Small fabrication shops weld brackets, frames and tube joints in short runs. They cannot find enough welders. They need a six-axis MIG welding robot arm that stands beside a fixture table and carries its own wire feeder and torch. They run it two shifts a day in spatter and dust, and their own fitters repair it. Wear and crash parts must come off with hand tools, and neither a power cut nor routine service may lose the arm's position. A struck torch must stop the arm. The arm must not sink when the power fails. Cables must not catch on clamps and workpieces, and welding voltage must not reach the arm.

The arm is delivered on a low frame that is anchored to the floor. Some buyers will bolt it to their own plinths instead. The control cabinet and welding source are supplied separately.

The maker is a machine builder with a local sand foundry, a machining centre, a laser and a press brake. It has no budget for die-casting tools and no nitriding furnace.

| Target | Value |
|---|---|
| Yearly volume | 400 |
| Payload, torch included | 6 kg |
| Reach, turning axis to wrist centre | 1.4 m |
| Speed: three main axes / next two / last | at least 170 / 350 / 600°/s |
| Turn about the base | at least ±150° |
| Load moment on the last three axes | 10 / 10 / 5.5 N m |
| Repeatability at the wire | ±0.1 mm |
| Torch cable | 22 mm thick, bent no tighter than 70 mm radius |
| Welding current | 350 A, air-cooled |
| Supply | 220 V, 3.8 kW |
| Sealing | IP65 |
| Mass with frame, feeder and torch | at most 220 kg |
| Plinth bolts | four M16 on a 300 mm square |
| Torch mount | 62 mm spigot, eight M4 on a 56 mm circle, 4 mm pin |
| Works cost, without cabinet | at most €9,000 |

**Design reasoning**

**What loads the shoulder**

The hardest case is the arm stretched out level. The flange is then about 1.36 m from the shoulder axis, so the payload, taken at the flange, asks 6 × 9.81 × 1.36 = 80 N m. The arm's own weight asks far more: I estimate 500 N m in all, still to be tested. The arm's own weight therefore matters more than the payload does.

I set the shoulder 155 mm ahead of the waist axis, the lower arm at 600 mm, the roll axis 205 mm above the elbow and the bend axis 625 mm along it. Reach is 155 + 600 + √(205² + 625²) = 1,413 mm.

A parallel linkage would let the elbow drive sit at the shoulder. That drive weighs about 7.4 kg, so moving it saves 7.4 × 9.81 × 0.6 = 44 N m. In return I would have extra rods and bearings to seal, and less room to lean back. I keep a plain serial arm.

The lower arm hangs on one side of the shoulder, with the motor on the other. A fork would need a second bearing and would close the space where the forearm folds. The price is that one reducer bearing carries all the tilting.

**Where the torch cable runs**

Hung outside, the torch cable would snag on clamps. I put the feeder behind the elbow and run the cable straight through the roll axis, along the open side of an offset forearm and out through the flange. Almost everything forward of the elbow follows from that choice.

The roll shaft has a 50 mm bore. A 30 mm guide tube inside it carries the torch cable, and the 10 mm ring around the tube takes the wrist motors' leads. A coaxial hollow reducer would have to be sized by its hole rather than by the 10 N m asked, which works against the cost aim. An ordinary 400 W motor and a size 20 strain wave gear stand beside the shaft instead, and turn it through a 60:76 spur pair.

Between forearm and wrist, 560 mm of cable arches behind the beam. I estimate its tightest radius at 80 mm over the whole bend range.

The last two motors stay in the forearm. At the wrist they would sit in the cable's way and add weight at the longest lever. Each drives a toothed belt. The last axis then continues through the bore of the bend reducer to a bevel pair and a spur gear around the cable.

**The six drives**

- **Waist:** 4.8 N m through 95.2:1 gives 457 N m before losses, and I rate the axis at 380. It carries no gravity load. At its 1,100 N m peak, and an estimated 60 kg m² stretched out, it reaches full speed in about 0.2 s. The reducer is hollow so that looms and welding conduit rise through its centre. Its bearing takes 1,764 N m of tilting, against the shoulder's peak of 1,425 plus about 90 from the arm's forward offset. An arm that starts hard from upright also pushes on the turret, so the controller must limit such starts, which is still to be tested.
- **Shoulder:** 6.4 N m × 120 × 0.8 ≈ 615 N m from the motor and 570 from the reducer, against 500. This is the tightest torque margin in the arm.
- **Elbow:** 2.9 N m × 104 = 302 N m before losses, rated 245, against about 130.
- **Roll, bend and flange:** the gearing limits these to 31, 25 and 12 N m, against 10, 10 and 5.5.

All six are framed servos with brakes. The shoulder brake holds 12 × 120 = 1,440 N m and the elbow brake 4 × 104 = 416 N m, so neither joint sinks.

**Castings, and where iron stops**

At 400 a year, sand castings give hollow links with bosses and cable rooms at pattern cost. Welded links would need fixtures and straightening, and die casting is ruled out. The base is grey iron and the turret ductile iron, because their weight does not load the shoulder. From the lower arm outward I cast in A356 aluminium. A lower arm of 13 kg would weigh about 34 kg in iron at the same sections. That adds 21 × 9.81 × 0.3 = 62 N m and uses up nearly all of the shoulder's 70 N m margin.

The lower arm is a channel about 130 mm wide and 68 deep, with the harness inside under a sheet cover. Its section modulus is near 150,000 mm³, so the shoulder's peak bends it at only about 10 MPa, against a fatigue strength near 60. An open channel is weaker in twist, and that stiffness has to be measured.

Most covers are 2 mm laser-cut steel; the forearm's is cast, to clear the belts. Most of my gears are 42CrMo4 bought tempered, with the bore ground and the teeth hobbed last. An outside treater nitrides them, which leaves them true. The small flange pinion is quenched after hobbing instead.

**Play at the wire**

The roll axis has a scissor gear: eight springs turn a loose leaf against the pinion with 24 N m at the joint. That exceeds the 10 N m load, but the offset forearm's own weight also turns the joint. If that moment, still to be worked out, passes 14 N m, stiffer springs are needed to keep the spur teeth in contact.

At the flange, the bearing housing swings about a dowel, and a set screw draws the gear into mesh to 0.01 mm of backlash at its tightest place. The wire tip lies about 90 mm off the flange axis and the gear's pitch radius is 41.6 mm, so at that place this mesh contributes 0.01 × 90 / 41.6 = 0.02 mm.

**Cables, current and dirt**

Three looms of 12, 12 and 11 mm run from turret to elbow. Rubber glands grip them at both boxes and two blocks hold them in the lower arm, so all flexing happens in two free loops. Welding current has its own conduit, which runs outside the covers from the turret on. A phenolic adapter parts the torch from the flange, and no screw or pin touches both. The feeder stands on a phenolic plate with insulating bushes. A bought collision sensor opens the stop circuit when the torch is struck.

**Building and repairing it**

The waist reducer goes into the turret from below, and the base follows. The shoulder, lower arm, elbow, forearm and wrist are then added outward. Belts are laid round both pulleys before the driven pulley is seated, because the motor plates slide only 2 mm each way.

The waist stop is a screwed steel block, replaced after a crash. Each gear room has a grease inlet and an outlet; the bend reducer has neither. A battery board keeps the encoders' turn counts while the power is off, and its cell is changed with the power on, when the cabinet feeds the encoders. That puts a fitter beside the arm, with his hands above the welding socket's bare stud, so the emergency stop must be pressed and the welding source switched off first. The stop must kill the drives and set the brakes yet leave the encoders fed, which has to be proved on the cabinet. The wrist motors' plugs lie behind a cover on the forearm.

**Check against the brief**

- Payload: the drives' ratings cover it; the shoulder's 500 N m is to be tested.
- Reach: met, 1,413 mm.
- Speed: 190, 400 and 700°/s by gearing, with motors at up to about 4,300 of their 5,000 rpm. All six run past their rated 3,000 rpm, the waist's only just, so full speed under load is to be tested.
- Turn about the base: met, ±170°.
- Load moments: met at bend and flange, 25 and 12 N m against 10 and 5.5. The roll's 31 N m must also carry the offset forearm, so it waits for that sum.
- Repeatability: to be tested.
- Torch cable radius: to be tested, 80 mm estimated.
- Welding current: to be tested for heating.
- Supply: to be tested. The motors' ratings add up to 5.4 kW, so the duty must keep them from peaking together.
- IP65: to be tested. Covers and housings are bedded in liquid gasket.
- Two shifts a day in spatter: not shown. The life of reducers, belts and cables has to be worked out from the buyers' duty.
- Mass: met by estimate, 179 kg.
- Plinth bolts and torch mount: met, with four M16 on a 300 mm square, and a 62 mm spigot, eight M4 on 56 mm and a 4 mm pin.
- No sinking on power failure: met by the brakes.
- Position kept: met through a power cut. For a battery change, the cabinet must first be shown to feed the encoders while the emergency stop is pressed. An encoder that is left unplugged must be set again at its joint's notches. A belt change loses the zero too; marks for refitting belt and pulleys tooth for tooth must be added.
- Struck torch: the sensor opens its contact; the stop is to be tested with the cabinet.
- Welding voltage kept off the arm: to be tested.
- Cables not catching: to be tested. The torch cable's arch, the harness's two loops, the welding conduit, the wire conduit's loop behind the shoulder and the motor leads outside turret and elbow stay in the open.
- Hand tools: met for tip, nozzle, stop block, bumpers and flat buffer pads. A bonded pad would have to be scraped off, so an M4 screw holds each one, with its head sunk 5 mm below the rubber's face. Belts, neck and torch cable are still to be tried.
- Cost: not costed. Sand castings, framed motors and sheet covers serve it.

Some weak spots stay open. The last three axes have no hard stops and rely on the controller, whose limits must be proved before release. The waist reducer can be reached only by lifting the robot off its frame, and buyers must still be asked whether they have a hoist. The frame must be anchored before the drives are first switched on, or the arm tips when it reaches out; a warning plate isn't in the model yet.

design.py (build123d, millimetres) builds the pieces and their assembly, and ends with product, the parts list, where each made piece names the folder of its shop programs. Part 1 of 7:

FILE: design.py
"""ARC6-140-6: a six-axis hollow-wrist MIG welding robot, 6 kg at 1.4 m, on its transport frame."""
import math
from collections import namedtuple
from functools import cache

from build123d import *


# ---------------------------------------------------------------- axes
FRAME_H = 50
J2_X, J2_Z = 155, 445  # the shoulder, from the waist axis and the feet
ARM_L = 600  # shoulder to elbow
J4_Z = 205  # elbow to roll axis
J5_X = 625  # along the roll axis to the bend axis
FLANGE_X = 100  # bend axis to tool flange
POSE_J3, POSE_J5 = 1, 72
# J1 to J3 meet a buffer just past each end of their range. J4 to J6 are limited by the controller alone.
RANGES = {"J1": (-170, 170), "J2": (-90, 155), "J3": (-90, 80), "J4": (-155, 155), "J5": (-137, 134), "J6": (-220, 220)}

# ---------------------------------------------------------------- shop and standards
DRAFT = 1.5
STOCK = 3  # on cast faces that are machined
LEAD_IN = 0.5
PITCH = {2.5: 0.45, 3: 0.5, 4: 0.7, 5: 0.8, 6: 1, 8: 1.25, 10: 1.5, 12: 1.75, 16: 2}
TAP_DRILL = {2.5: 2.05, 3: 2.5, 4: 3.3, 5: 4.2, 6: 5, 8: 6.8, 10: 8.5, 12: 10.2, 16: 14}
CLEAR = {3: 3.4, 4: 4.5, 5: 5.5, 6: 6.6, 8: 9, 10: 11, 16: 18}
CAP_HEAD = {3: (5.5, 2.5), 4: (7, 3), 5: (8.5, 4), 6: (10, 5), 8: (13, 6), 10: (16, 8)}  # ISO 4762: head, key
BUTTON_HEAD = {3: (5.7, 1.65, 2), 4: (7.6, 2.2, 2.5), 5: (9.5, 2.75, 3)}  # ISO 7380: head, height, key
SHEET_T = 2
FIT = 0.03  # play of a spigot, taken off its diameter
PRESS = 0.02  # interference of a bearing ring that is pressed
JOURNAL = 0.01  # over size of a small ground journal, within m5; it takes up most of the play of its bearings, which are of class C3
CLOSE = 0.01  # play of a ground spigot that centres a gear
BOND = 0.03  # gap for retaining compound
MILLED = 0.08  # more room where a fit is not bored or ground
PRINTED = 0.25  # gap round a printed piece, filled with epoxy
BACKLASH, FINE_BACKLASH = 0.04, 0.015  # off each tooth; the fine one where the mesh is set at assembly
SHIM = 0.5  # the middle of a set; chosen to set a bevel gear
KEY_W = 3  # a key of this width enters the notches on both sides of a joint at its zero
PORT_D = 5  # grease passages
PAD, PAD_T, PAD_FLOOR = (16, 26), 12, 4  # flat buffers; the washer of each one's sunk screw bears on the floor

# ---------------------------------------------------------------- frame and base (origin: waist axis, under the feet)
TUBE_W, TUBE_WALL, TUBE_R, FRAME_L = 90, 4, 5, 410
BOLT_SQUARE = 300
ANCHOR_X = 185  # floor anchors M12, whose nuts are reached through the ends of the tubes
ANCHOR_PAD, ANCHOR_PAD_T = (-28, 16), 12  # along the tube, from the anchor; it spreads the nut's load to both walls
FOOT_PAD = (40, 80, 20)  # a tapped bar under each foot bolt, welded in across the tube so that both side walls take the pull
FOOT_R, FOOT_H = 30, 30
DRUM_R, DRUM_H, DRUM_WALL = 163, 156, 10
DECK_Z, CARRIER_Z = (72, 84), 96  # deck and seat of the waist reducer
BOX_X, BOX_W, BOX_H, BOX_STEP_H, BOX_WALL = -298, 216, 122, 135, 8
HATCH_X, HATCH_L, HATCH_W, HATCH_Z = -247, 84, 164, 156  # the battery hatch
PLATE_T, PLATE_W, PLATE_H, PLATE_Z = 4, 206, 124, 66
PLUG_YS, CONNECTOR_T = (-66, -8), 4.5  # power and signal connectors, size 16 B
SOCKET_AT, GAS_AT, OUTLET_AT = (58, 84), (58, 42), (32, 31)  # welding socket, gas coupling and the waist's grease outlet (y, z)
SOCKET_HOLE, SOCKET_KEY_W, SOCKET_KEY_R = 31, 4.5, 18  # keyed cut-out of an insulated welding panel socket 35-50, EN 60974-12
SOCKET_D, SOCKET_FRONT, SOCKET_REAR, SOCKET_STUD, WELD_PLUG_L = 40, 18, 12, 26, 42  # its two insulators, its stud behind the plate's face, and its plug
DRAIN_AT, DRAIN_D = (-120, 60), 12  # a membrane plug in the floor lets the cable rooms breathe and drain
RATING_PLATE, RATING_PLATE_AT = (68, 40, 0.5), (-255, 88)
BOARD_L, BOARD_W, BOARD_T, BOARD_DROP, CELL_X = 108, 50, 1.6, 8, 11
FLOOR_R, FLOOR_Z, EAR_PCD, EAR_R = 158, 5, 334, 13  # recess for the floor of the base
TIE_T, TIE_W, TIE_Z, TIE_EYE = 1.3, 4.8, 42.5, 30.5  # holds the looms in the connector box
STOP_R, STOP_W = (168, 184), 22  # the turret's stop lug
STOP_Z, STOP_T, STOP_TONGUE, STOP_CUSHION, STOP_SCREWS = 144, 12, 19, 7, [(-195, -24), (-195, 24)]  # the waist's stop block

# ---------------------------------------------------------------- turret (origin as the base)
SKIRT_R, SKIRT_Z = 187, (159, 178)
CASE_Z = 140  # where the waist reducer's case seats
J1_MODULE, J1_TEETH, J1_MOTOR_ANGLE, J1_MOTOR_Z = 2, (28, 82), 126, 222
J1_GEAR_Z, J1_BEARING_Z, J1_SEAL_Z = 171, 194, 207
BARREL_R = 92
J2_FACE_Y, J2_CARRIER_Y, J2_FLOOR_Y, J2_MOTOR_Y = -56, -18, -2, 12
J2_PORT_ANGLE = 165  # the shoulder's grease passage runs between two of the carrier's screws, and clear of the motor's
# The pedestal, row by row: z, rear x, front x, near y, far y, x where the far side begins
PEDESTAL = [(176, -66, 166, -76, 62, 22), (215, -62, 166, -71, 58, 22), (285, -52, 170, -66, 50, 26), (320, 8, 192, -60, 38, 48),
            (355, 48, 228, -55, 22, 72), (400, 66, 243, -52, 9, 84), (445, 70, 241, -50, 8, 88)]
PEDESTAL_WALL = 9
TURRET_BOX = [(-105, 212, 10), (-24, 174, 40), (62, 174, 30), (125, 228, 30), (125, 284, 20), (74, 303, 30), (-38, 303, 8), (-38, 266, 8), (-105, 266, 10)]
TURRET_BOX_Y, TURRET_BOX_WALL = -168, 7
TURRET_BOX_SCREWS = [(-97, 258), (-96, 217), (-29, 295), (40, 295), (116, 276), (114, 232), (76, 197)]
EYE_AT = (-80, -140, 265)
BACK_PAD_AT, BACK_PAD_YS = (-20, 0, 301.5), (-91, -118)  # on the box, where the lower arm comes down behind
SPARE_AT = (-4, 274)  # a blanked port in the cover
GUIDE_Y, GUIDE_T, GUIDE_SCREWS = -40, 5, [(38, 380), (46, 412)]
GUIDE_TAB_AT, GUIDE_TAB_W = (-38, 553), 36
BUSH_T, WIRE_BUSH_D, FEEDER_BUSH_D = 2, 16, 10  # insulating bushes: flange, and the holes that they line
PLUG_BRACKET_T, PLUG_BRACKET_SCREWS = 4, [(190, 372), (212, 372)]
GLAND_AT = (-116, -138, 233)  # inside of the cover's flange, where the welding conduit leaves
CONDUIT_HOLE_D = 22  # in the box's wall behind it

# ---------------------------------------------------------------- lower arm (origin: shoulder axis)
ARM_PARTING, ARM_FACE_Y, ARM_BACK_Y = -92, -146, -78
# Row by row: z, rear x, front x, outer y
ARM_ROWS = [(-42, -34, 36, -108), (-15, -60, 56, -115), (20, -86, 59, -128), (58, -108, 54, -143), (95, -123, 25, -148), (140, -130, 6, -148), (200, -130, 2, -148),
            (445, -130, 0, -148), (490, -125, 7, -148), (525, -108, 24, -143), (565, -80, 47, -132), (600, -56, 53, -122), (634, -32, 32, -116)]
CHANNEL_ROWS = [(-32, -40, -6, -132), (0, -56, 0, -123), (40, -78, 8, -113), (90, -104, -6, -105), (140, -112, -24, -102), (445, -112, -24, -102), (500, -104, -12, -105),
                (545, -76, 14, -114), (580, -52, 22, -126), (610, -34, 24, -140)]
HUB_R, HUB_FACE_Y, HUB_RIM_Y, J2_SEAT_Y = 86, -98, -59, -78
HUB_DISC_R, HUB_DISC_Y = 63, -110
J2_RING_D = 148
J2_RING_ANGLES = [11.25 * k for k in (3, 2, 1, 0, -1, -3, -5, -7, -9, -11, -13, -15, 9, 10, 11, 12)]
ELBOW_HUB_R, ELBOW_HUB_Y, J3_SEAT_Y = 67, -118, -62
GREASE_PLUGS = [(0, -38, -117), (0, ARM_L + 14, -124)]  # x, z, y of the spot face
BUMPER_ZS, BUMPER_X, BUMPER_D, BUMPER_L = (153, 475), 37, 26, 28
SLEEVE_D, SLEEVE_AT, SLEEVE_CLAMP_ZS = 34, (-68, -124), (250, 350)  # the harness under its cover
SLEEVE_END_ZS, SLEEVE_GAP = (190, 450), 14  # the cloth sleeves end under the cover, and short of the glands
# The harness is three torsion-rated looms, each (angle, d) on a circle: power for J3 and J4; power for J5, J6 and the feeder; encoders and sensor
LOOM_R, LOOMS = 8.5, [(30, 12), (150, 12), (270, 11)]
BUMPER_FLOOR = 5
TIE_POINT = (-45, -107, 523)  # a spare thread in the channel
ARM_COVER = [(-127, 120, 6), (-10, 133, 6), (-10, 460, 6), (-56, 472, 20), (-127, 480, 6)]
ARM_COVER_SCREWS = [(-120, 140), (-120, 299), (-119, 462), (-16, 145), (-16, 299), (-16, 450)]

# ---------------------------------------------------------------- elbow housing (origin: elbow axis)
ELBOW_R, ELBOW_NEAR_Y, ELBOW_FAR_Y, ELBOW_FRONT_X = 66, -58, 29, 157
J3_FACE_Y, J3_CARRIER_Y, J3_FLOOR_Y, J3_MOTOR_Y = -42, -14, 2, 16
ROLL_R, GEAR_FACE_X, ROLL_FACE_X = 70, 10, 190
J4_MODULE, J4_TEETH, J4_MOTOR_ANGLE, J4_MOTOR_X = 1.5, (60, 76), -45, 85
J4_GEAR_X, J4_UNIT_X, J4_BEARING_X, MOTOR_BOSS_R = 17, 62, 174, 58
J4_BORE, GUIDE_TUBE_D, GUIDE_TUBE_BORE = 50, 30, 26  # the wrist motors' leads lie in the ring between the roll shaft and the guide tube
J4_FLANGE_T = 16  # the roll shaft's front flange shuts the gear room, so its threads are blind
GUIDE_FOOT_T, GUIDE_FOOT_PCD, GUIDE_FOOT_ANGLES = 10, 88, (10, 90, 170)  # on the gear cover
FLOAT = 1  # end room of the outer rings of the thin bearings
# The J4 pinion is a scissor gear: springs turn a loose leaf against it, so that the two bear on opposite flanks with 24 N m at the joint
LEAF_T, LEAF_BORE, SCISSOR_R, SCISSOR_COUNT = 5, 50, 33.5, 8
Spring = namedtuple("Spring", "wire outer coils free fitted")
SCISSOR_SPRING = Spring(1.1, 5.8, 6, 16, 13)
UP_PAD_AT = (-70, 93)  # y, z of the buffer behind the elbow
ELBOW_EYE_AT = (48, 86, 215)  # with the turret's eye it takes a two-leg sling, over the centre of mass
ELBOW_BOX = [(52, 104, 14), (156, 106, 14), (148, 280, 10), (50, 280, 10)]
ELBOW_BOX_Y, ELBOW_BOX_WALL = -128, 6
LUG_BEVEL_AT = (106, -108, 62)  # the stop lug is bevelled where the sleeve passes it
ELBOW_BOX_SCREWS = [(58, 272), (140, 272), (146, 155), (59, 155)]
GEAR_COVER_T = 20
FEEDER_ARM_X, FEEDER_ARM_Y, FEEDER_ARM_Z, FEEDER_FOOT_Z, FEEDER_FOOT_T = -205, (-54, -20), (89, 111), (70, 130), 13
FEEDER_FOOT_SCREWS = [(y, z) for y in (-45, -29) for z in (77.5, 122.5)]
SHELF_X, SHELF_Y, SHELF_T, SHELF_DROP = (-298, -162), (-60, 26), 3, 22
SHELF_SCREWS, FEEDER_SCREWS = [(-174, -37), (-194, -37)], [(-286, -6), (-222, -6)]
INSULATOR_X, INSULATOR_Y, INSULATOR_T = (-300, -202), (-28, 22), 4  # under the feeder, which is at welding voltage
FEEDER_CAP_T = 9
FEEDER_GEAR_AT, FEEDER_MOTOR_AT, FEEDER_MOTOR_TILT = (-290, 174), (-312, -56, 228), 27

# ---------------------------------------------------------------- forearm (origin: on the roll axis, above the elbow axis)
BEAM = [(246, 37, 10), (325, -33, -60), (J5_X, 0, 49), (410, 97, 50), (246, 137, 10)]  # circles: x, z, radius
SEAM_Y, BEAM_BACK_Y, BEAM_FLOOR_Y, BEAM_WALL = -115, -72, -79, 10
CROWN_Y, COVER_LIP, COVER_WALL = -140, 6, 4
COVER_CREASE_X = 395
COVER_SCREWS = [(243, 34), (384, 19), (501, -13), (J5_X + 43, -10), (531, 90), (427, 138), (243, 140)]
HUMP, HUMP_Y = [(242, 46, 12), (424, 46, 12), (424, 130, 16), (242, 130, 12)], 49  # houses the wrist motors
MOTOR_Z = 87
SERVICE_AT, SERVICE_Y, SERVICE_SIZE, LEAD_HOLE_AT = (312, 88), 50, (116, 60), (306, 27)  # window to the wrist motors' plugs, and where their leads come in
LEAD_ANGLES, LEAD_R, LEAD_SECTOR = (129, 103, 77, 51), 20, (37, 143)  # those leads in the roll shaft, and their way through the pieces at its ends
J5_MARK_W, J5_MARK_Z, J5_MARK_Y = 20, 64, (-74, -104)  # lug of the zero mark on the nose
CUP_BOSS_AT = (252, -48, -53)
CUP_X, CUP_SLANT, CUP_BORE_R, CUP_FLOOR_X = (192, 298), 30, 44, 210
SIDE_Y = -82
WINDOW_PLATE, WINDOW_SCREWS = [(235, -14, 3), (303, -14, 3), (313, 6, 3), (310, 15, 3), (235, 15, 3)], [(240, 9), (240, -8), (305, 9), (298, -8)]
CLAMP_PLATE, CLAMP_PLATE_SCREWS = [(213, -35, 2), (233, -35, 2), (233, -19, 2), (226, -17, 2), (226, 22, 2), (213, 22, 2)], [(219.5, 16), (223, -28)]
J5_SEAT_Y, J5_BELT_Y, J6_BELT_Y, J5_MOTOR_Y, J6_MOTOR_Y = -94, -113, -126.5, -90, -103
BELT_PITCH, BELT_W = 3, 9  # HTD 3M
J5_PULLEYS, J5_BELT_TEETH, J6_PULLEYS, J6_BELT_TEETH = (40, 48), 220, (28, 64), 275
MOTOR_PLATE_T = 4

# ---------------------------------------------------------------- wrist (origin: wrist centre, x toward the flange)
CHEEK_R, CHEEK_Y = 48, (-68, -25)
RING_R, RING_X, NOSE_X = 55, (27, 55), 79
J6_MODULE, J6_TEETH, J6_SHIFT = 0.8, (13, 104), 0.4
BEVEL_MODULE, BEVEL_TEETH, BEVEL_FACE = 1, (15, 30), 5
SLEEVE_FLANGE_D, SLEEVE_FLANGE_T, SLEEVE_NOSE, SLEEVE_L, BEVEL_POCKET_D = 66, 3, 2, 54.5, 42  # the J6 sleeve, clamped between the wrist and the J5 reducer
SLEEVE_BEARINGS = (7, 44)  # along the sleeve; its lip seal follows the second
J6_HUB_X, J6_GEAR_X, J6_BEARING_X, J6_HUB_D, J6_BORE = 33.5, 42, 66, 45, 41
RETAINER_SPIGOT, RETAINER_T, RETAINER_PCD = 3, 8, 100
NIP = 0.25  # by which the flange's bearing stands proud, so that the screws clamp its rings
SPIGOT_D, SPIGOT_H, FLANGE_BORE, FLANGE_PCD = 62, 6, 44, 56  # hollow tool flange: 62 h7, 8 x M4, pin 4 H7

# ---------------------------------------------------------------- conduit clamps and junctions (x, z on their cover)
CONDUIT_D, CUFF_D, CUFF_L, CONDUIT_OFF = 16, 20, 40, 34
CLIP_T, CLIP_W, CLIP_LINER, CLIP_REACH = 0.8, 12, 1.5, 18
CLAMP_W, CLAMP_HOLES = 34, [(-9, 26), (9, 26)]
CLINCH_HOLE = 6.4  # for self-clinching nuts M5
TURRET_CLAMPS, ARM_CLAMPS, ELBOW_CLAMPS = [(40, 256, 222)], [(-55, 162, 262), (-58, 424, 290)], [(108, 140, 58), (98, 236, 140)]  # third: the conduit's slope
TURRET_JUNCTION, ELBOW_JUNCTION, FOREARM_JUNCTION = (1, 226), (119, 208), (-16, 0)
JUNCTION_SIZES = {"Turret": (84, 68, 42), "Elbow": (42, 84, 42), "Forearm": (44, 32, 34)}
JUNCTION_HOLES = [(-12, 0), (12, 0)]
# Where the harness enters a box, a rubber gland fills the slot: box, wall, cover's face; the slot's x and its closed end; the harness's place, way out and lean
Entry = namedtuple("Entry", "box wall face slot back at way lean")
TURRET_ENTRY = Entry(TURRET_BOX, TURRET_BOX_WALL, TURRET_BOX_Y, (58, 104), -112, (81, -142, 297), "+Z", 20)
ELBOW_ENTRY = Entry(ELBOW_BOX, ELBOW_BOX_WALL, ELBOW_BOX_Y, (80, 124), -85, (102, -107, 108), "-Z", 20)
SLOT_R, GLAND_LIP, GLAND_SQUEEZE, GLAND_NECK_D, GLAND_NECK_L = 20, 3, 1, 40, 24
HOSE_CLAMP_W, HOSE_CLAMP_T = 9, 0.7  # round the gland's neck
# Sheathed leads: three phases, earth and two brake cores; an encoder's three pairs; unscreened tails inside the forearm
J1_LEAD_D, J3_LEAD_D, WRIST_LEAD_D, ENCODER_LEAD_D, FEEDER_LEAD_D, SENSOR_LEAD_D, TAIL_DS = 10, 9, 8, 6, 6, 4, (6.5, 5)
# Grommets with a hole for each lead: the hole in the casting, length, and each lead's (u, v, d)
Grommet = namedtuple("Grommet", "hole length leads")
GROMMETS = {
    "Turret": Grommet(30, 12, [(-4.5, -4.5, J1_LEAD_D), (-6, 6, ENCODER_LEAD_D), (4.5, 4.5, J1_LEAD_D), (6, -6, ENCODER_LEAD_D)]),
    "Conduit": Grommet(CONDUIT_HOLE_D, 6, [(0, 0, CONDUIT_D)]),
    "Neck": Grommet(25, 9, [(-5, 0, J3_LEAD_D), (0.5, 7, ENCODER_LEAD_D), (5.5, 0, WRIST_LEAD_D), (0.5, -7, ENCODER_LEAD_D)]),
    "Box": Grommet(32, 7, [(10, -2, ENCODER_LEAD_D), (5.5, -9.5, ENCODER_LEAD_D), (-3.5, -9, WRIST_LEAD_D), (-9.5, -1, WRIST_LEAD_D), (5, 8, FEEDER_LEAD_D), (-4, 9, SENSOR_LEAD_D)]),
    "Forearm": Grommet(26, 7, [(-4, -5, ENCODER_LEAD_D), (4, -5, ENCODER_LEAD_D), (-5, 4, WRIST_LEAD_D), (5, 4, WRIST_LEAD_D)]),
}

# ---------------------------------------------------------------- torch (origin: tool flange, z toward the wire tip)
ADAPTER_D, ADAPTER_T, ADAPTER_FLOOR = 90, 9, 3.5
SOCKET_Z, SENSOR_PCD = 144, 79
NECK_D, NECK_BORE, NECK_START, NECK_RUNS, NECK_R, NECK_BEND = 16, 9, 152, (82, 65), 70, 33
PLUG_L, PLUG_SOCKET, PLUG_RING_Z, PLUG_KEY_Z = 34, 14, 114.5, 141  # the neck's plug
JACKET_D, FERRULE_L = 19, 13
NOZZLE_D, NOZZLE_L = 21, 70
TORCH_CABLE_D = 22  # coaxial: power core round the gas way and the wire liner
TORCH_WAY = [(295, -11, 4), (364, -23, 13), (431, 3, 33), (476, 40, 75), (532, 47, 99), (610, 22, 71), (628, 6, 28)]  # behind the beam, in the forearm's frame
GUARD_D, GUARD_ROOT_D, GUARD_BORE, GUARD_PITCH, GUARD_RIBS, GUARD_X, GUARD_CUFF = 34, 31, 29, 6, 31, 228, 14  # its corrugated guard, which begins in the forearm's cup

# ---------------------------------------------------------------- bought drives
Servo = namedtuple("Servo", "frame length spigot spigot_h pcd screw flange_t shaft shaft_l key centre")  # IEC-style servo flanges
SERVO_J1 = Servo(130, 195, 110, 5, 145, 8, 12, 22, 55, 6, 8)
SERVO_J2 = Servo(130, 205, 110, 5, 145, 8, 12, 22, 55, 6, 8)
SERVO_J3 = Servo(80, 140, 70, 3, 90, 6, 8, 19, 35, 6, 6)
SERVO_400 = Servo(60, 120, 50, 3, 70, 4, 7, 14, 30, 5, 5)
SERVO_200 = Servo(60, 100, 50, 3, 70, 4, 7, 11, 30, 4, 4)
CENTRE_DEPTH = {4: 10, 5: 12.5, 6: 16, 8: 19}  # of the thread in a shaft's end, DIN 332-2
BONDED_SEAL, BONDED_SEAL_T = {6: (6.7, 11), 8: (8.7, 14)}, 1  # under the draw bolts of the sun gears
SUN_STEP, SUN_ROOM, WAVE_END = 28, 2, 15  # a sun gear's shoulder and its end room in the carrier; the end of the J4 wave generator
J1_UNIT_RATIO, J2_RATIO, J3_RATIO, WAVE_RATIO = 32.5, 120, 104, 50
Cycloid = namedtuple("Cycloid", "carrier discs body flange spigot steps sleeve face_ring")  # diameters; steps: where body, flange, spigot begin and end, from the carrier's face
CYCLOID_J1 = Cycloid(140, 144, 182, 222, 182, (8, 24, 44, 68), 62, 48)
CYCLOID_J2 = Cycloid(118, 136, 150, 159, 133, (6, 40, 60, 70), 35, 56)
CYCLOID_J3 = Cycloid(94, 98, 108, 133, 105, (6, 30, 48, 57), 28, 37)
RING_CORD, RING_GROOVE = 2, (1.6, 2.8)  # O-ring grooves: depth, width; the face rings lie inside the screws


# ================================================================ places
WAYS = {"+X": ((0, 1, 0), (1, 0, 0)), "-X": ((0, 1, 0), (-1, 0, 0)), "+Y": ((1, 0, 0), (0, 1, 0)), "-Y": ((1, 0, 0), (0, -1, 0)),
        "+Z": ((1, 0, 0), (0, 0, 1)), "-Z": ((1, 0, 0), (0, 0, -1))}


def at(x, y, z, way="+Z"):
    """A place whose own z axis points along way."""
    return Plane((x, y, z), *WAYS[way]).location


def polar(radius, degrees):
    return radius * math.cos(math.radians(degrees)), radius * math.sin(math.radians(degrees))


def ring(place, pcd, angles, start=0):
    """Places on a bolt circle: so many evenly spaced, or at these angles."""
    angles = [start + 360 * k / angles for k in range(angles)] if isinstance(angles, int) else angles
    return [place * Pos(*polar(pcd / 2, a)) for a in angles]


def spots(place, points):
    return [place * Pos(*p) for p in points]


def grid(x, y):
    return [(-x / 2, -y / 2), (x / 2, -y / 2), (x / 2, y / 2), (-x / 2, y / 2)]


def lift(places, height):
    return [p * Pos(0, 0, height) for p in places]


def flip(places, depth=0):
    """The same holes seen from their other end, depth below."""
    return [p * Pos(0, 0, -depth) * Rot(180, 0, 0) for p in places]


def within(place, places):
    return [place * p for p in places]


# ================================================================ outlines and bodies
def rounded(corners):
    """The circles (u, v, r) that round an anticlockwise polygon's corners (u, v, r); r is negative in a hollow."""
    circles = []
    for before, (u, v, r), after in zip(corners[-1:] + corners[:-1], corners, corners[1:] + corners[:1]):
        a, b = (Vector(*before[:2]) - Vector(u, v)).normalized(), (Vector(*after[:2]) - Vector(u, v)).normalized()
        centre = Vector(u, v) + (a + b) * (r / abs(a.cross(b).Z))
        circles.append((centre.X, centre.Y, math.copysign(r, -a.cross(b).Z)))
    return circles


def oblong(u0, u1, v0, v1, r):
    return rounded([(u0, v0, r), (u1, v0, r), (u1, v1, r), (u0, v1, r)])


def outline(circles, inset=0.0, least=0.5):
    """The face inside a band laid anticlockwise round these circles, moved in by inset; its corners keep the radius least."""
    circles = [(Vector(u, v), r - inset, r > 0) for u, v, r in circles]
    normals = []
    for (a, ra, _), (b, rb, _) in zip(circles, circles[1:] + circles[:1]):
        along, lean = (b - a).normalized(), (ra - rb) / (b - a).length
        normals.append(along * lean + Vector(along.Y, -along.X) * math.sqrt(1 - lean ** 2))
    arcs = []
    for (c, r, convex), n0, n1 in zip(circles, normals[-1:] + normals[:-1], normals):
        turn = math.degrees(math.atan2(n0.cross(n1).Z, n0.dot(n1))) % (360 if convex else -360)
        if (r < least) if convex else (r > -least):
            kept = least if convex else -least
            c, r = c + (n0 + n1) * ((r - kept) / (1 + n0.dot(n1))), kept
        arcs.append((c + n0 * r, c + n0.rotate(Axis.Z, turn / 2) * r, c + n1 * r))
    edges = [e for arc, after in zip(arcs, arcs[1:] + arcs[:1]) for e in (Edge.make_three_point_arc(*arc), Edge.make_line(arc[2], after[0]))]
    return Face(Wire(edges))


def across(axis, level):
    """The plane square to an axis; outlines on it read (y, z), (x, z) or (x, y)."""
    return {"X": Plane.YZ.offset(level), "Y": Plane.XZ.offset(-level), "Z": Plane.XY.offset(level)}[axis]


def slab(circles, axis, start, end, edge=0, inset=0.0, draft=DRAFT, true_at_end=False):
    """A drafted body from start, where it is widest, to end, where its edge is rounded."""
    if true_at_end:
        inset -= abs(end - start) * math.tan(math.radians(draft))
    way = Vector(WAYS["+" + axis][1]) * math.copysign(1, end - start)
    face = across(axis, start) * outline(circles, inset, least=edge + 1 + abs(end - start) * math.tan(math.radians(draft)))
    with BuildPart() as body:
        extrude(face if face.normal_at().dot(way) > 0 else -face, abs(end - start), taper=draft)
        if edge:
            fillet(body.faces().sort_by(Axis((0, 0, 0), way))[-1].edges(), edge)
    return body.part


def profile(points):
    """A turned piece's half section (r, z), with each chamfer (r, z, size) worked out."""
    out = []
    for before, p, after in zip(points[-1:] + points[:-1], points, points[1:] + points[:1]):
        here = Vector(*p[:2])
        out += [here + (Vector(*q[:2]) - here).normalized() * p[2] for q in (before, after)] if len(p) > 2 else [here]
    return [(round(p.X, 4), round(p.Y, 4)) for p in out]


def turned(points, place=None, radii=False):
    """A half section (r, z) turned about the z axis of place; a third number is a chamfer, or with radii a fillet."""
    with BuildPart() as body:
        with BuildSketch(Plane.XZ) as section:
            Polygon(*([p[:2] for p in points] if radii else profile(points)), align=None)
            for r, z, size in (p for p in points if radii and len(p) > 2):
                fillet(section.vertices().sort_by_distance((r, z))[0], size)
        revolve(axis=Axis.Z)
    return body.part.moved(place) if place else body.part


def rod(place, d, z0, z1):
    return Solid.make_cylinder(d / 2, z1 - z0).moved(place * Pos(0, 0, z0))


def block(x0, x1, y0, y1, z0, z1):
    return Solid.make_box(x1 - x0, y1 - y0, z1 - z0, Plane((x0, y0, z0)))


def eased(rows, count):
    """Rows at even steps, on curves that pass through the given ones and never overshoot them."""
    rates = [[(v - u) / (b[0] - a[0]) for u, v in zip(a, b)] for a, b in zip(rows, rows[1:])]
    slopes = [rates[0], *([2 * p * q / (p + q) if p * q > 0 else 0 for p, q in zip(a, b)] for a, b in zip(rates, rates[1:])), rates[-1]]
    out = []
    for i in range(count):
        s = rows[0][0] + (rows[-1][0] - rows[0][0]) * i / (count - 1)
        k = max(k for k in range(len(rows) - 1) if k == 0 or rows[k][0] <= s)
        h = rows[k + 1][0] - rows[k][0]
        t = (s - rows[k][0]) / h
        out.append([(1 + 2 * t) * (1 - t) ** 2 * a + t * (1 - t) ** 2 * h * p + t * t * (3 - 2 * t) * b + t * t * (t - 1) * h * q
                    for a, b, p, q in zip(rows[k], rows[k + 1], slopes[k], slopes[k + 1])])
    return out


def flowing(rows, count, axis, section):
    """A smooth body along an axis; section gives the circles of a row's outline."""
    with BuildPart() as body:
        loft([across(axis, row[0]) * outline(section(*row[1:]), least=3) for row in eased(rows, count)])
    return body.part


def lean(height, draft=DRAFT + 0.5):
    return abs(height) * math.tan(math.radians(draft))


# ================================================================ machined features
Cut = namedtuple("Cut", "kind places size depth above cored pitch flat", defaults=(0, False))


def faced(place, size, above=STOCK + 3, cored=0):
    """A flat face at place, within a diameter or an outline; cored is the cast hole in its middle."""
    return Cut("face", [place], size, 0, above, cored)


def bored(place, d, depth, cored=0, above=0):
    return Cut("bore", [place], d, depth, above, cored)


def seat(place, d, depth, cored=0):
    """An H7 bore with a lead-in chamfer."""
    return Cut("seat", [place], d, depth, 0, cored)


def drilled(places, d, depth, above=0):
    return Cut("drill", places, d, depth, above, 0)


def sunk(places, d, above):
    """A counterbore or spot face whose floor lies at each place."""
    return Cut("sink", places, d, 0, above, 0)


def tapped(places, m, engaged, above=0, pitch=None):
    return Cut("tap", places, m, engaged + 2 * (pitch or PITCH[m]), above, 0, pitch or PITCH[m])


def tap_drill(cut):
    return TAP_DRILL[cut.size] if cut.pitch == PITCH[cut.size] else cut.size - cut.pitch


def reamed(places, d, depth, flat=False):
    return Cut("ream", places, d, depth, 0, 0, flat=flat)


def notch(places, length, depth, width=KEY_W, above=2):
    """A round-ended slot, from each place along its x axis."""
    return Cut("notch", lift(places, -depth), [(0, 0, width / 2), (length, 0, width / 2)], 0, depth + above, 0)


def plug_thread(place, wall=8):
    """For a taper plug M10 x 1."""
    return tapped([place], 10, wall, above=1, pitch=1)


def port(place, depth, threaded=8):
    """A plug's thread, and the grease passage that begins at its floor."""
    floor = threaded + 4
    return [plug_thread(place, threaded), drilled(lift([place], -floor), PORT_D, depth - floor)]


def point(d):
    """How far the point of a 118 degree drill reaches."""
    return d / 2 / math.tan(math.radians(59))


def hollow(cut):
    """What one feature takes away, about its own place."""
    d, top = cut.size, cut.above + 0.2
    if isinstance(d, list):
        return Solid.extrude(outline(d), (0, 0, top))
    if cut.kind == "tap":
        core, floor = tap_drill(cut), -cut.depth - 2 * cut.pitch
        side = [(d / 2, top), (d / 2, -cut.depth), (core / 2, -cut.depth), (core / 2, floor), (0, floor - point(core))]
    elif cut.kind == "ream":
        side = [(d / 2, top), (d / 2, -cut.depth), (d / 2 - 0.1, -cut.depth), (d / 2 - 0.1, -cut.depth - 1), (0, -cut.depth - 1 - point(d - 0.2) * (not cut.flat))]
    elif cut.kind == "seat":
        side = [(d / 2 + LEAD_IN + top, top), (d / 2, -LEAD_IN), (d / 2, -cut.depth), (0, -cut.depth)]
    else:
        side = [(d / 2, top), (d / 2, -cut.depth), (0, -cut.depth - point(d) * (cut.kind == "drill"))]
    return Solid.revolve(Face(Wire.make_polygon([(r, 0, z) for r, z in [(0, top), *side]])), 360, Axis.Z)


def machine(cuts):
    """Takes these features off the part that is being built."""
    for cut in cuts:
        shape = hollow(cut)
        add([shape.moved(p) for p in cut.places], mode=Mode.SUBTRACT, clean=False)


def finished(casting, cuts):
    with BuildPart() as piece:
        add(casting, clean=False)
        machine(cuts)
    return piece.part


def blend(builder, radius, where=lambda p: True):
    """Fillets the inside corners that the last body has made."""
    fillet([e for e in builder.edges(Select.NEW) if where(e @ 0.5)], radius)


# ================================================================ sheet metal, gears and belts
Sheet = namedtuple("Sheet", "flat t bends cuts", defaults=((), ()))
Fold = namedtuple("Fold", "start end angle radius")  # the middle of the bend; the flange lies to its left, and a positive angle folds it up
K_FACTOR = 0.38


def blank(circles, holes=(), windows=()):
    """A flat outline less round holes (u, v, d) and windows."""
    return Face(outline(circles).outer_wire(), [Wire.make_circle(d / 2, Plane((u, v, 0))) for u, v, d in holes] + [outline(w).outer_wire() for w in windows])


def allowance(t, radius, angle=90):
    return math.radians(abs(angle)) * (radius + K_FACTOR * t)


def folded(sheet):
    """The piece that the brake makes of a flat, with its drilled and tapped holes."""
    web, flanges = Solid.extrude(sheet.flat, (0, 0, sheet.t)), []
    for bend in sheet.bends:
        run, zone = Vector(*bend.end) - Vector(*bend.start), allowance(sheet.t, bend.radius, bend.angle)
        place = Plane(bend.start, x_dir=run, z_dir=(0, 0, 1)).location * Pos(0, -zone / 2, 0)
        flange, web = sorted(web.cut(block(-0.5, run.length + 0.5, 0, zone, -1, sheet.t + 1).moved(place)).solids(), key=lambda s: s.distance_to((place * Pos(run.length / 2, zone, 0)).position))
        hinge = Axis((0, 0, sheet.t + bend.radius if bend.angle > 0 else -bend.radius), (math.copysign(1, bend.angle), 0, 0))
        edge = Face(Wire.make_polygon([(0, 0, 0), (run.length, 0, 0), (run.length, 0, sheet.t), (0, 0, sheet.t)]))
        flanges += [Solid.revolve(edge, abs(bend.angle), hinge).moved(place), flange.moved(Pos(0, -zone, 0) * place.inverse()).rotate(hinge, abs(bend.angle)).moved(place)]
    with BuildPart() as piece:
        add([web, *flanges])
        machine(sheet.cuts)
    return piece.part


def tooth_flank(module, teeth, shift=0.0, backlash=BACKLASH):
    """One flank of a 20 degree involute tooth, from root to tip: (radius, degrees from the tooth's middle)."""
    pitch, pressure = module * teeth / 2, math.radians(20)
    base, root, tip = pitch * math.cos(pressure), pitch - module * (1.25 - shift), pitch + module * (1 + shift)
    half = (math.pi / 2 + 2 * shift * math.tan(pressure) - backlash / module) / teeth + math.tan(pressure) - pressure
    involute = lambda r: math.degrees(half - math.tan(a := math.acos(min(base / r, 1))) + a)
    foot = max(base, root + 0.3 * module)
    return [(root, involute(foot) + math.degrees(0.2 * module / root)), *((r, involute(r)) for r in (foot + (tip - foot) * k / 4 for k in range(5)))]


def tooth_gaps(module, teeth, shift=0.0, backlash=BACKLASH):
    """What the hob takes off a blank: a ring whose inside is the gear's outline. One tooth points along x."""
    flank, edges = tooth_flank(module, teeth, shift, backlash), []
    for k in range(teeth):
        a, step = 360 * k / teeth, 360 / teeth
        rise, fall = [polar(r, a - w) for r, w in flank], [polar(r, a + w) for r, w in flank[::-1]]
        edges += [Edge.make_line(*rise[:2]), Edge.make_three_point_arc(*rise[1::2]), Edge.make_line(rise[-1], fall[0]), Edge.make_three_point_arc(*fall[0::2]),
                  Edge.make_line(*fall[-2:]), Edge.make_line(fall[-1], polar(flank[0][0], a + step - flank[0][1]))]
    return Face(Wire.make_circle(flank[-1][0] + 1), [Wire(edges)])


def tip_radius(module, teeth, shift=0.0):
    return module * (teeth / 2 + 1 + shift)


def belt_line(pulleys, span, s, height):
    """The point height outside a belt's pitch line, s along it from where it leaves the first pulley."""
    r1, r2 = (n * BELT_PITCH / (2 * math.pi) for n in pulleys)
    a = math.asin((r1 - r2) / span)
    run = span * math.cos(a)
    for centre, r, heading, wrap in ((span, r2, math.pi / 2 - a, math.pi - 2 * a), (0, r1, a - math.pi / 2, math.pi + 2 * a)):
        back, turn = max(run - s, 0), heading - max(s - run, 0) / r
        if s <= run + r * wrap or not centre:
            return centre + (r + height) * math.cos(turn) - back * math.sin(turn), (r + height) * math.sin(turn) + back * math.cos(turn)
        s -= run + r * wrap


def pulley_phases(pulleys, span):
    """How far each pulley is turned for its grooves to take the belt's teeth."""
    r1, r2 = (n * BELT_PITCH / (2 * math.pi) for n in pulleys)
    a = math.asin((r1 - r2) / span)
    return math.degrees(math.pi / 2 - a + BELT_PITCH / 2 / r1), math.degrees(math.pi / 2 - a - (BELT_PITCH / 2 - span * math.cos(a)) % BELT_PITCH / r2)


# ================================================================ where the links, drives and screws lie
WAIST = Pos(0, 0, FRAME_H)
SHOULDER = WAIST * Pos(J2_X, 0, J2_Z)
ELBOW = SHOULDER * Pos(0, 0, ARM_L) * Rot(0, POSE_J3, 0)
ROLL = ELBOW * Pos(0, 0, J4_Z)
BEND = ROLL * Pos(J5_X, 0, 0) * Rot(0, POSE_J5, 0)
TOOL = BEND * at(FLANGE_X, 0, 0, "+X")


def belt_span(pulleys, teeth):
    """The centre distance at which an endless belt lies taut."""
    r1, r2 = (n * BELT_PITCH / (2 * math.pi) for n in pulleys)
    span = teeth * BELT_PITCH / 2
    for _ in range(8):
        a = math.asin((r1 - r2) / span)
        span = (teeth * BELT_PITCH - r1 * (math.pi + 2 * a) - r2 * (math.pi - 2 * a)) / (2 * math.cos(a))
    return span


def motor_holes(place, servo):
    return ring(place, servo.pcd, 4, 45)


def on_waist(z, way="+Z"):
    return at(0, 0, z, way)


def on_shoulder(y, way):
    return at(J2_X, y, J2_Z, way)


def on_roll(x, way):
    return at(x, 0, J4_Z, way)


def on_j4_motor(x, way):
    return at(x, J4_MOTOR_AT[0], J4_Z + J4_MOTOR_AT[1], way)


def on_pinion(x, way="+X"):
    return at(x, PINION_Y, 0, way)


# A motor's place is the middle of its flange, with z along its shaft and x toward its plugs.
J1_MOTOR_AT = polar(J1_MODULE * sum(J1_TEETH) / 2, J1_MOTOR_ANGLE)
J4_MOTOR_AT = polar(J4_MODULE * sum(J4_TEETH) / 2, J4_MOTOR_ANGLE)
J5_SPAN, J6_SPAN = belt_span(J5_PULLEYS, J5_BELT_TEETH), belt_span(J6_PULLEYS, J6_BELT_TEETH)
J5_MOTOR_X, J6_MOTOR_X = (J5_X - math.sqrt(span ** 2 - MOTOR_Z ** 2) for span in (J5_SPAN, J6_SPAN))
PINION_Y = -J6_MODULE * sum(J6_TEETH) / 2
J1_MOTOR = at(*J1_MOTOR_AT, J1_MOTOR_Z, "-Z") * Rot(0, 0, 90 - J1_MOTOR_ANGLE)
J2_MOTOR = on_shoulder(J2_MOTOR_Y, "-Y") * Rot(0, 0, -90)
J3_MOTOR = at(0, J3_MOTOR_Y, 0, "-Y") * Rot(0, 0, 90)  # on the far side of the elbow
J4_MOTOR = on_j4_motor(J4_MOTOR_X, "-X") * Rot(0, 0, J4_MOTOR_ANGLE)
J5_MOTOR = at(J5_MOTOR_X, J5_MOTOR_Y, MOTOR_Z, "-Y") * Rot(0, 0, 180)
J6_MOTOR = at(J6_MOTOR_X, J6_MOTOR_Y, MOTOR_Z, "-Y")

# A screw's place is the middle of the face that it clamps, or that its head bears on, with z toward its head.
FOOT_BOLTS = spots(on_waist(FOOT_H), grid(BOLT_SQUARE, BOLT_SQUARE))
FOOT_DOWELS = spots(on_waist(0, "-Z"), [(BOLT_SQUARE / 2 - 26, y) for y in (-BOLT_SQUARE / 2, BOLT_SQUARE / 2)])
FLOOR_FACE = on_waist(FLOOR_Z, "-Z")
FLOOR_EARS, DECK_HOLES = ring(FLOOR_FACE, EAR_PCD, 4, 45), ring(on_waist(DECK_Z[1]), 250, 6, 30)
EARTH = at(-72, 0, DECK_Z[0], "-Z") * Rot(0, 0, 180)  # on bare iron
REAR_FACE = at(BOX_X, 0, PLATE_Z, "-X")
PLATE_HOLES = [(y, z) for y in (-96, -37, 30, 96) for z in (-56, 56)]
HATCH_FACE = at(HATCH_X, 0, HATCH_Z)
HATCH_HOLES = grid(HATCH_L - 18, HATCH_W - 18)
BOARD_HOLES = grid(BOARD_W - 9, BOARD_L - 9)
J1_CARRIER_SCREWS = ring(on_waist(DECK_Z[0], "-Z"), 110, 9)
J1_CASE_SCREWS = ring(on_waist(CASE_Z, "-Z"), 204, 8, 22.5 - J1_MOTOR_ANGLE)
J1_TUBE_SCREWS = ring(on_waist(CARRIER_Z, "-Z"), 61, 4)
J2_CARRIER_SCREWS = ring(on_shoulder(J2_FLOOR_Y, "+Y"), 84, 12)
J2_RING_SCREWS = ring(at(0, HUB_FACE_Y + 7, 0, "-Y"), J2_RING_D, J2_RING_ANGLES)
J3_CASE_SCREWS = ring(at(0, J3_SEAT_Y, ARM_L, "+Y"), 120, 16)
J3_CARRIER_SCREWS = ring(at(0, J3_FLOOR_Y, 0, "+Y"), 55, range(-150, 180, 30))  # the grease passage takes the place of a twelfth
J4_OUTER_SCREWS = ring(on_roll(J4_BEARING_X, "+X"), 105, 8, 22.5)
J4_UNIT_SCREWS = ring(on_j4_motor(J4_UNIT_X, "-X"), 82, 8, 22.5)
GEAR_COVER_SCREWS = ring(on_roll(GEAR_FACE_X, "-X"), 130, [110, 170, 225, 280, 340]) + ring(on_j4_motor(GEAR_FACE_X, "-X"), 106, [-35, 45, 125])
J4_INNER_SCREWS = ring(at(CUP_FLOOR_X, 0, 0, "+X"), 65, 8, 22.5)
J5_UNIT_SCREWS = ring(at(J5_X, J5_SEAT_Y, 0, "+Y"), 81, 12, 0)
MOTOR_PLATES = [at(x, y, MOTOR_Z, "-Y") for x, y in ((J5_MOTOR_X, J5_MOTOR_Y), (J6_MOTOR_X, J6_MOTOR_Y))]
MOTOR_PLATE_HOLES = grid(40, 80)
CHEEK_SCREWS = ring(at(0, CHEEK_Y[0], 0, "+Y"), 56, [s * a for s in (1, -1) for a in (55, 90, 125, 160)])
NOSE_SCREWS = ring(at(RING_X[1], 0, 0, "+X"), RETAINER_PCD, 8, 22.5)
# The flange housing swings about the first dowel; a set screw bears on the second, and draws the J6 gear into mesh
NOSE_DOWELS = [at(RING_X[1], 0, RETAINER_PCD / 2, "+X"), at(RING_X[1], -54, -40, "+X")]
DOWEL_D, DOWEL_ROOM, MESH_SCREW_L = 4, 5, 8
MESH_SCREW = NOSE_DOWELS[1] * at(-DOWEL_D / 2 - MESH_SCREW_L, 0, 4.5, "-X")
BUMPERS = [at(BUMPER_X, ARM_PARTING, z, "+X") for z in BUMPER_ZS]
PLUGS = [at(x, y, z, "-Y") for x, z, y in GREASE_PLUGS]
# Each gear room has a grease inlet and an outlet at its other end
J1_PORT = Rot(0, 0, J1_MOTOR_ANGLE - 1) * at(176.5, 0, 208, "+X")
J1_OUTLET = Rot(0, 0, 140) * at(55, 0, CARRIER_Z, "-Z")
J2_PORT = Pos(J2_X, J2_CARRIER_Y + 4.5, J2_Z) * Rot(0, -J2_PORT_ANGLE, 0) * at(BARREL_R - 0.7, 0, 0, "+X")
J3_PORT = at(-ELBOW_R - 0.5, J3_CARRIER_Y + 4.5, 0, "-X")
J4_PORTS = [at(115, ROLL_R - 0.2, J4_Z, "+Y"), on_j4_motor(GEAR_FACE_X - 8, "-X")]
J6_PORTS = [at(47, RING_R + 1, 0, "+Y"), at(0.3 - CHEEK_R, -54, 0, "-X")]
STOP_SEAT = on_waist(STOP_Z)
LOOM_TIE = Plane((1 - DRUM_R, 0, TIE_Z), x_dir=(0, 0, 1), z_dir=(-1, 0, 0)).location
TIE_SCREW = LOOM_TIE * Pos(TIE_EYE, 0, 0)
BACK_PADS = spots(at(*BACK_PAD_AT), [(0, y) for y in BACK_PAD_YS])
UP_PAD = at(GEAR_FACE_X, *UP_PAD_AT, "-X")
BUFFERS = within(WAIST, BACK_PADS) + within(ELBOW, [UP_PAD])
SERVICE_FACE = at(SERVICE_AT[0], SERVICE_Y, SERVICE_AT[1], "+Y")
SERVICE_HOLES = grid(SERVICE_SIZE[0] - 14, SERVICE_SIZE[1] - 14)
TURRET_BOX_FACE, ARM_FACE, ELBOW_BOX_FACE = (at(0, y, 0, "-Y") for y in (TURRET_BOX_Y, ARM_FACE_Y, ELBOW_BOX_Y))
SEAM_FACE, SIDE_FACE, GUIDE_FACE = (at(0, y, 0, "-Y") for y in (SEAM_Y, SIDE_Y, GUIDE_Y))
PLUG_BRACKET_HOLES = [at(x, J2_MOTOR_Y, z, "+Y") for x, z in PLUG_BRACKET_SCREWS]
FEEDER_FOOT_HOLES = [at(GEAR_FACE_X, y, z, "-X") for y, z in FEEDER_FOOT_SCREWS]
TURRET_LEAD_HOLE, NECK_LEAD_HOLE, BOX_LEAD_HOLE = at(100, 55, 250, "+Y"), at(65, J3_MOTOR_Y + STOCK, 54, "+Y"), at(51, -102, 215, "-X")  # where motor leads come out
FOREARM_LEAD_HOLE, CONDUIT_HOLE = at(*LEAD_HOLE_AT, MOTOR_Z - 34), at(TURRET_BOX[0][0] - 0.5, *GLAND_AT[1:], "-X")

GUIDE_FOOT_SCREWS = ring(on_roll(GEAR_FACE_X - GEAR_COVER_T, "-X"), GUIDE_FOOT_PCD, GUIDE_FOOT_ANGLES)
FOOT_PADS = lift(FOOT_BOLTS, -FOOT_H - TUBE_WALL)
TURRET_COVER, ARM_COVER_FACE, ELBOW_COVER = (face * Pos(0, 0, SHEET_T) for face in (TURRET_BOX_FACE, ARM_FACE, ELBOW_BOX_FACE))
CONNECTORS = spots(REAR_FACE * Pos(0, 0, PLATE_T), [(y, 0) for y in PLUG_YS])
CONNECTOR_HOLES = grid(32, 103)
WELD_SOCKET, GAS_SOCKET, OUTLET_SOCKET = (at(BOX_X - PLATE_T, y, z, "-X") for y, z in (SOCKET_AT, GAS_AT, OUTLET_AT))
GLAND = at(GLAND_AT[0] - SHEET_T, *GLAND_AT[1:], "-X")
GUIDE_EYE = at(GUIDE_TAB_AT[0], GUIDE_Y + 22, GUIDE_TAB_AT[1]) * Rot(0, -45, 0)
BOARD = HATCH_FACE * Pos(0, 0, SHEET_T - BOARD_DROP) * Rot(0, 180, 0)
SHELF = at(0, 0, FEEDER_ARM_Z[1])
FEEDER_Z = FEEDER_ARM_Z[1] + SHELF_T + INSULATOR_T
FEEDER_HOLES = flip(spots(SHELF, FEEDER_SCREWS))

# Gears are turned so that a tooth of one faces a gap of the other.
J1_UNIT, J2_UNIT, J3_UNIT = on_waist(CARRIER_Z), on_shoulder(J2_CARRIER_Y, "-Y"), at(0, J3_CARRIER_Y, 0, "-Y")
CENTRE_GEAR = on_waist(J1_GEAR_Z) * Rot(0, 0, J1_MOTOR_ANGLE + 180 / J1_TEETH[1])
CENTRE_GEAR_HOLES = ring(Location(), 77, 6)
J1_PINION = J1_MOTOR * Pos(0, 0, J1_MOTOR_Z - J1_GEAR_Z + 2) * Rot(0, 180, 0) * Rot(0, 0, 180)
J4_UNIT = on_j4_motor(J4_UNIT_X, "-X") * Rot(0, 0, -J4_MOTOR_ANGLE)
J4_PINION = on_j4_motor(J4_GEAR_X + 13, "-X") * Rot(0, 0, -J4_MOTOR_ANGLE)
J4_PINION_HOLES, J4_GEAR_HOLES = ring(Location(), 40, 6), ring(Location(), 73, 8)
J4_SHAFT = at(0, 0, 0, "+X")
PINION_PLAY, GEAR_PLAY = (math.degrees(2 * BACKLASH / (J4_MODULE * teeth)) for teeth in J4_TEETH)
J4_GEAR = at(J4_GEAR_X + 13, 0, 0, "-X") * Rot(0, 0, -J4_MOTOR_ANGLE + 180 / J4_TEETH[1] - GEAR_PLAY)
LEAF_TURN = Rot(0, 0, 2 * PINION_PLAY)
SCISSOR_SEATS = [Rot(0, 0, 360 * k / SCISSOR_COUNT) * Pos(SCISSOR_R, 0, LEAF_T) * Rot(0, 0, 90) for k in range(SCISSOR_COUNT)]  # x along each spring
SETTING_HOLE = ring(Location(), 79, [180 / SCISSOR_COUNT])  # a pin through both holds the springs wound until the teeth are in mesh
J5_UNIT, J5_OUTPUT = at(J5_X, J5_SEAT_Y, 0, "+Y"), at(0, J5_SEAT_Y, 0, "+Y")
J5_PULLEY_HOLES = ring(Location(), 32, 6)
J5_BELT, J6_BELT = (at(x, y, MOTOR_Z, "-Y") * Rot(0, 0, -math.degrees(math.asin(MOTOR_Z / span)))
                    for x, y, span in ((J5_MOTOR_X, J5_BELT_Y, J5_SPAN), (J6_MOTOR_X, J6_BELT_Y, J6_SPAN)))
(J5_DRIVER, J5_DRIVEN), (J6_DRIVER, J6_DRIVEN) = ([belt * Pos(x, 0, 0) * Rot(0, 0, a) for x, a in zip((0, span), pulley_phases(pulleys, span))]
                                                  for belt, pulleys, span in ((J5_BELT, J5_PULLEYS, J5_SPAN), (J6_BELT, J6_PULLEYS, J6_SPAN)))
J6_SLEEVE = at(0, CHEEK_Y[0] + SLEEVE_FLANGE_T, 0, "-Y")
J6_SHAFT = at(0, PINION_Y, 0, "-Y")
J6_PINION = on_pinion(0)
J6_GEAR = at(0, 0, 0, "+X") * Rot(0, 0, 180 + 180 / J6_TEETH[1])
J6_GEAR_HOLES = ring(Location(), 52, 8)
FLANGE_HOLES, FLANGE_PIN = ring(Location(), FLANGE_PCD, 8), ring(Location(), FLANGE_PCD, [22.5])
SENSOR_HOLES = ring(Pos(0, 0, ADAPTER_T), SENSOR_PCD, 6, 30)
NECK_END = Pos(0, -NECK_R, NECK_START + NECK_RUNS[0]) * Rot(NECK_BEND, 0, 0) * Pos(0, NECK_R, NECK_RUNS[1])


def entry_place(entry):
    """The middle of a gland, with z along the harness and out of the box."""
    return Pos(*entry.at) * Rot(0, entry.lean, 0) * at(0, 0, 0, entry.way)


def entry_slot(entry):
    """The outline of a gland's slot; it runs out through the cover's face."""
    return oblong(*entry.slot, entry.face - 30, entry.back, SLOT_R)


def clamps_on(cover, clamps):
    """Each conduit clamp's place on its cover: x along the conduit, y toward the bracket's foot."""
    return [cover * Pos(u, v) * Rot(0, 0, slope) for u, v, slope in clamps]


CLAMPS = {"turret": within(WAIST, clamps_on(TURRET_COVER, TURRET_CLAMPS)), "lower arm": within(SHOULDER, clamps_on(ARM_COVER_FACE, ARM_CLAMPS)),
          "elbow": within(ELBOW, clamps_on(ELBOW_COVER, ELBOW_CLAMPS))}
ALL_CLAMPS = [p for places in CLAMPS.values() for p in places]
BRACKET_HOLES = [p for clamp in ALL_CLAMPS for p in spots(clamp, CLAMP_HOLES)]
CLIP_SEAT = CUFF_D / 2 + CLIP_LINER + CLIP_T
CLIP = Plane((0, CLIP_SEAT, CONDUIT_OFF), x_dir=(0, 0, -1), z_dir=(0, -1, 0)).location
CLIP_HOLE = CLIP * Pos(CLIP_REACH, 0, 0)
CLIP_HOLES = [clamp * CLIP_HOLE for clamp in ALL_CLAMPS]


# Each casting is its skin, less its cored rooms and its machined features
# ================================================================ base
@cache
def base_skin():
    lobes = []
    for a in (45, 135, 225, 315):
        lobes += [(*polar(226, a - 29), -70), (*polar(BOLT_SQUARE / math.sqrt(2), a), FOOT_R), (*polar(226, a + 29), -70), (0, 0, DRUM_R - 8)]
    rear = BOX_X - 5.5
    with BuildPart() as base:
        add(turned([(0, -STOCK), (DRUM_R, -STOCK), (DRUM_R - lean(DRUM_H, DRAFT), DRUM_H, 3), (0, DRUM_H)], radii=True))
        add(slab(oblong(rear, -90, -BOX_W / 2, BOX_W / 2, 12), "Z", -STOCK, BOX_H, edge=6, draft=1.2))
        blend(base, 8)
        add(slab(lobes, "Z", -STOCK, FOOT_H + 2, edge=5))
        blend(base, 4)
        add(slab(oblong(rear + 0.7, -222, -BOX_W / 2, BOX_W / 2, 12), "Z", -STOCK, BOX_STEP_H, edge=6, inset=-1, draft=1.2))
        add(slab(oblong(HATCH_X - HATCH_L / 2, HATCH_X + HATCH_L / 2, -HATCH_W / 2, HATCH_W / 2, 10), "Z", BOX_H - 4, HATCH_Z + STOCK, true_at_end=True))
        add(slab(oblong(HATCH_X + HATCH_L / 2 - 6, -150, -34, 34, 5), "Z", BOX_H - 4, STOP_Z + STOCK, true_at_end=True))  # seat of the stop block
    return base.part


@cache
def base_rooms():
    """The reducer's cup above the deck, and the cable room below it, which runs into the connector box."""
    r = DRUM_R - DRUM_WALL
    cup = turned([(34, DECK_Z[0] - 10), (34, CARRIER_Z + 7), (78, CARRIER_Z + 7, 3), (80, DECK_Z[1], 6), (r - 4.5, DECK_Z[1], 8), (r - 3.5, DRUM_H + 25),
                  (0, DRUM_H + 25), (0, DECK_Z[0] - 10)], radii=True)
    with BuildPart() as below:
        add(turned([(0, -25), (r, -25), (r - 2.5, DECK_Z[0], 8), (76, DECK_Z[0], 3), (72, DECK_Z[0] - STOCK, 3), (0, DECK_Z[0] - STOCK)], radii=True))
        add(slab(oblong(BOX_X + 14, -136, -BOX_W / 2 + BOX_WALL, BOX_W / 2 - BOX_WALL, 10), "Z", BOX_WALL, BOX_H - BOX_WALL, edge=5, inset=2) - rod(Location(), 2 * DRUM_R - 2, 0, BOX_H))
        add(slab(oblong(-60, 60, 16, DECK_Z[0] - 8, 14), "X", -200, -120, draft=0))
        add(slab(oblong(-88, 88, PLATE_Z - 48, PLATE_Z + 46, 8), "X", BOX_X - 30, BOX_X + 25, draft=0))
        add(slab(oblong(HATCH_X - HATCH_L / 2, HATCH_X + HATCH_L / 2, -HATCH_W / 2, HATCH_W / 2, 24), "Z", BOX_H - 20, HATCH_Z + 20, inset=11, draft=1))
    return [cup, below.part]
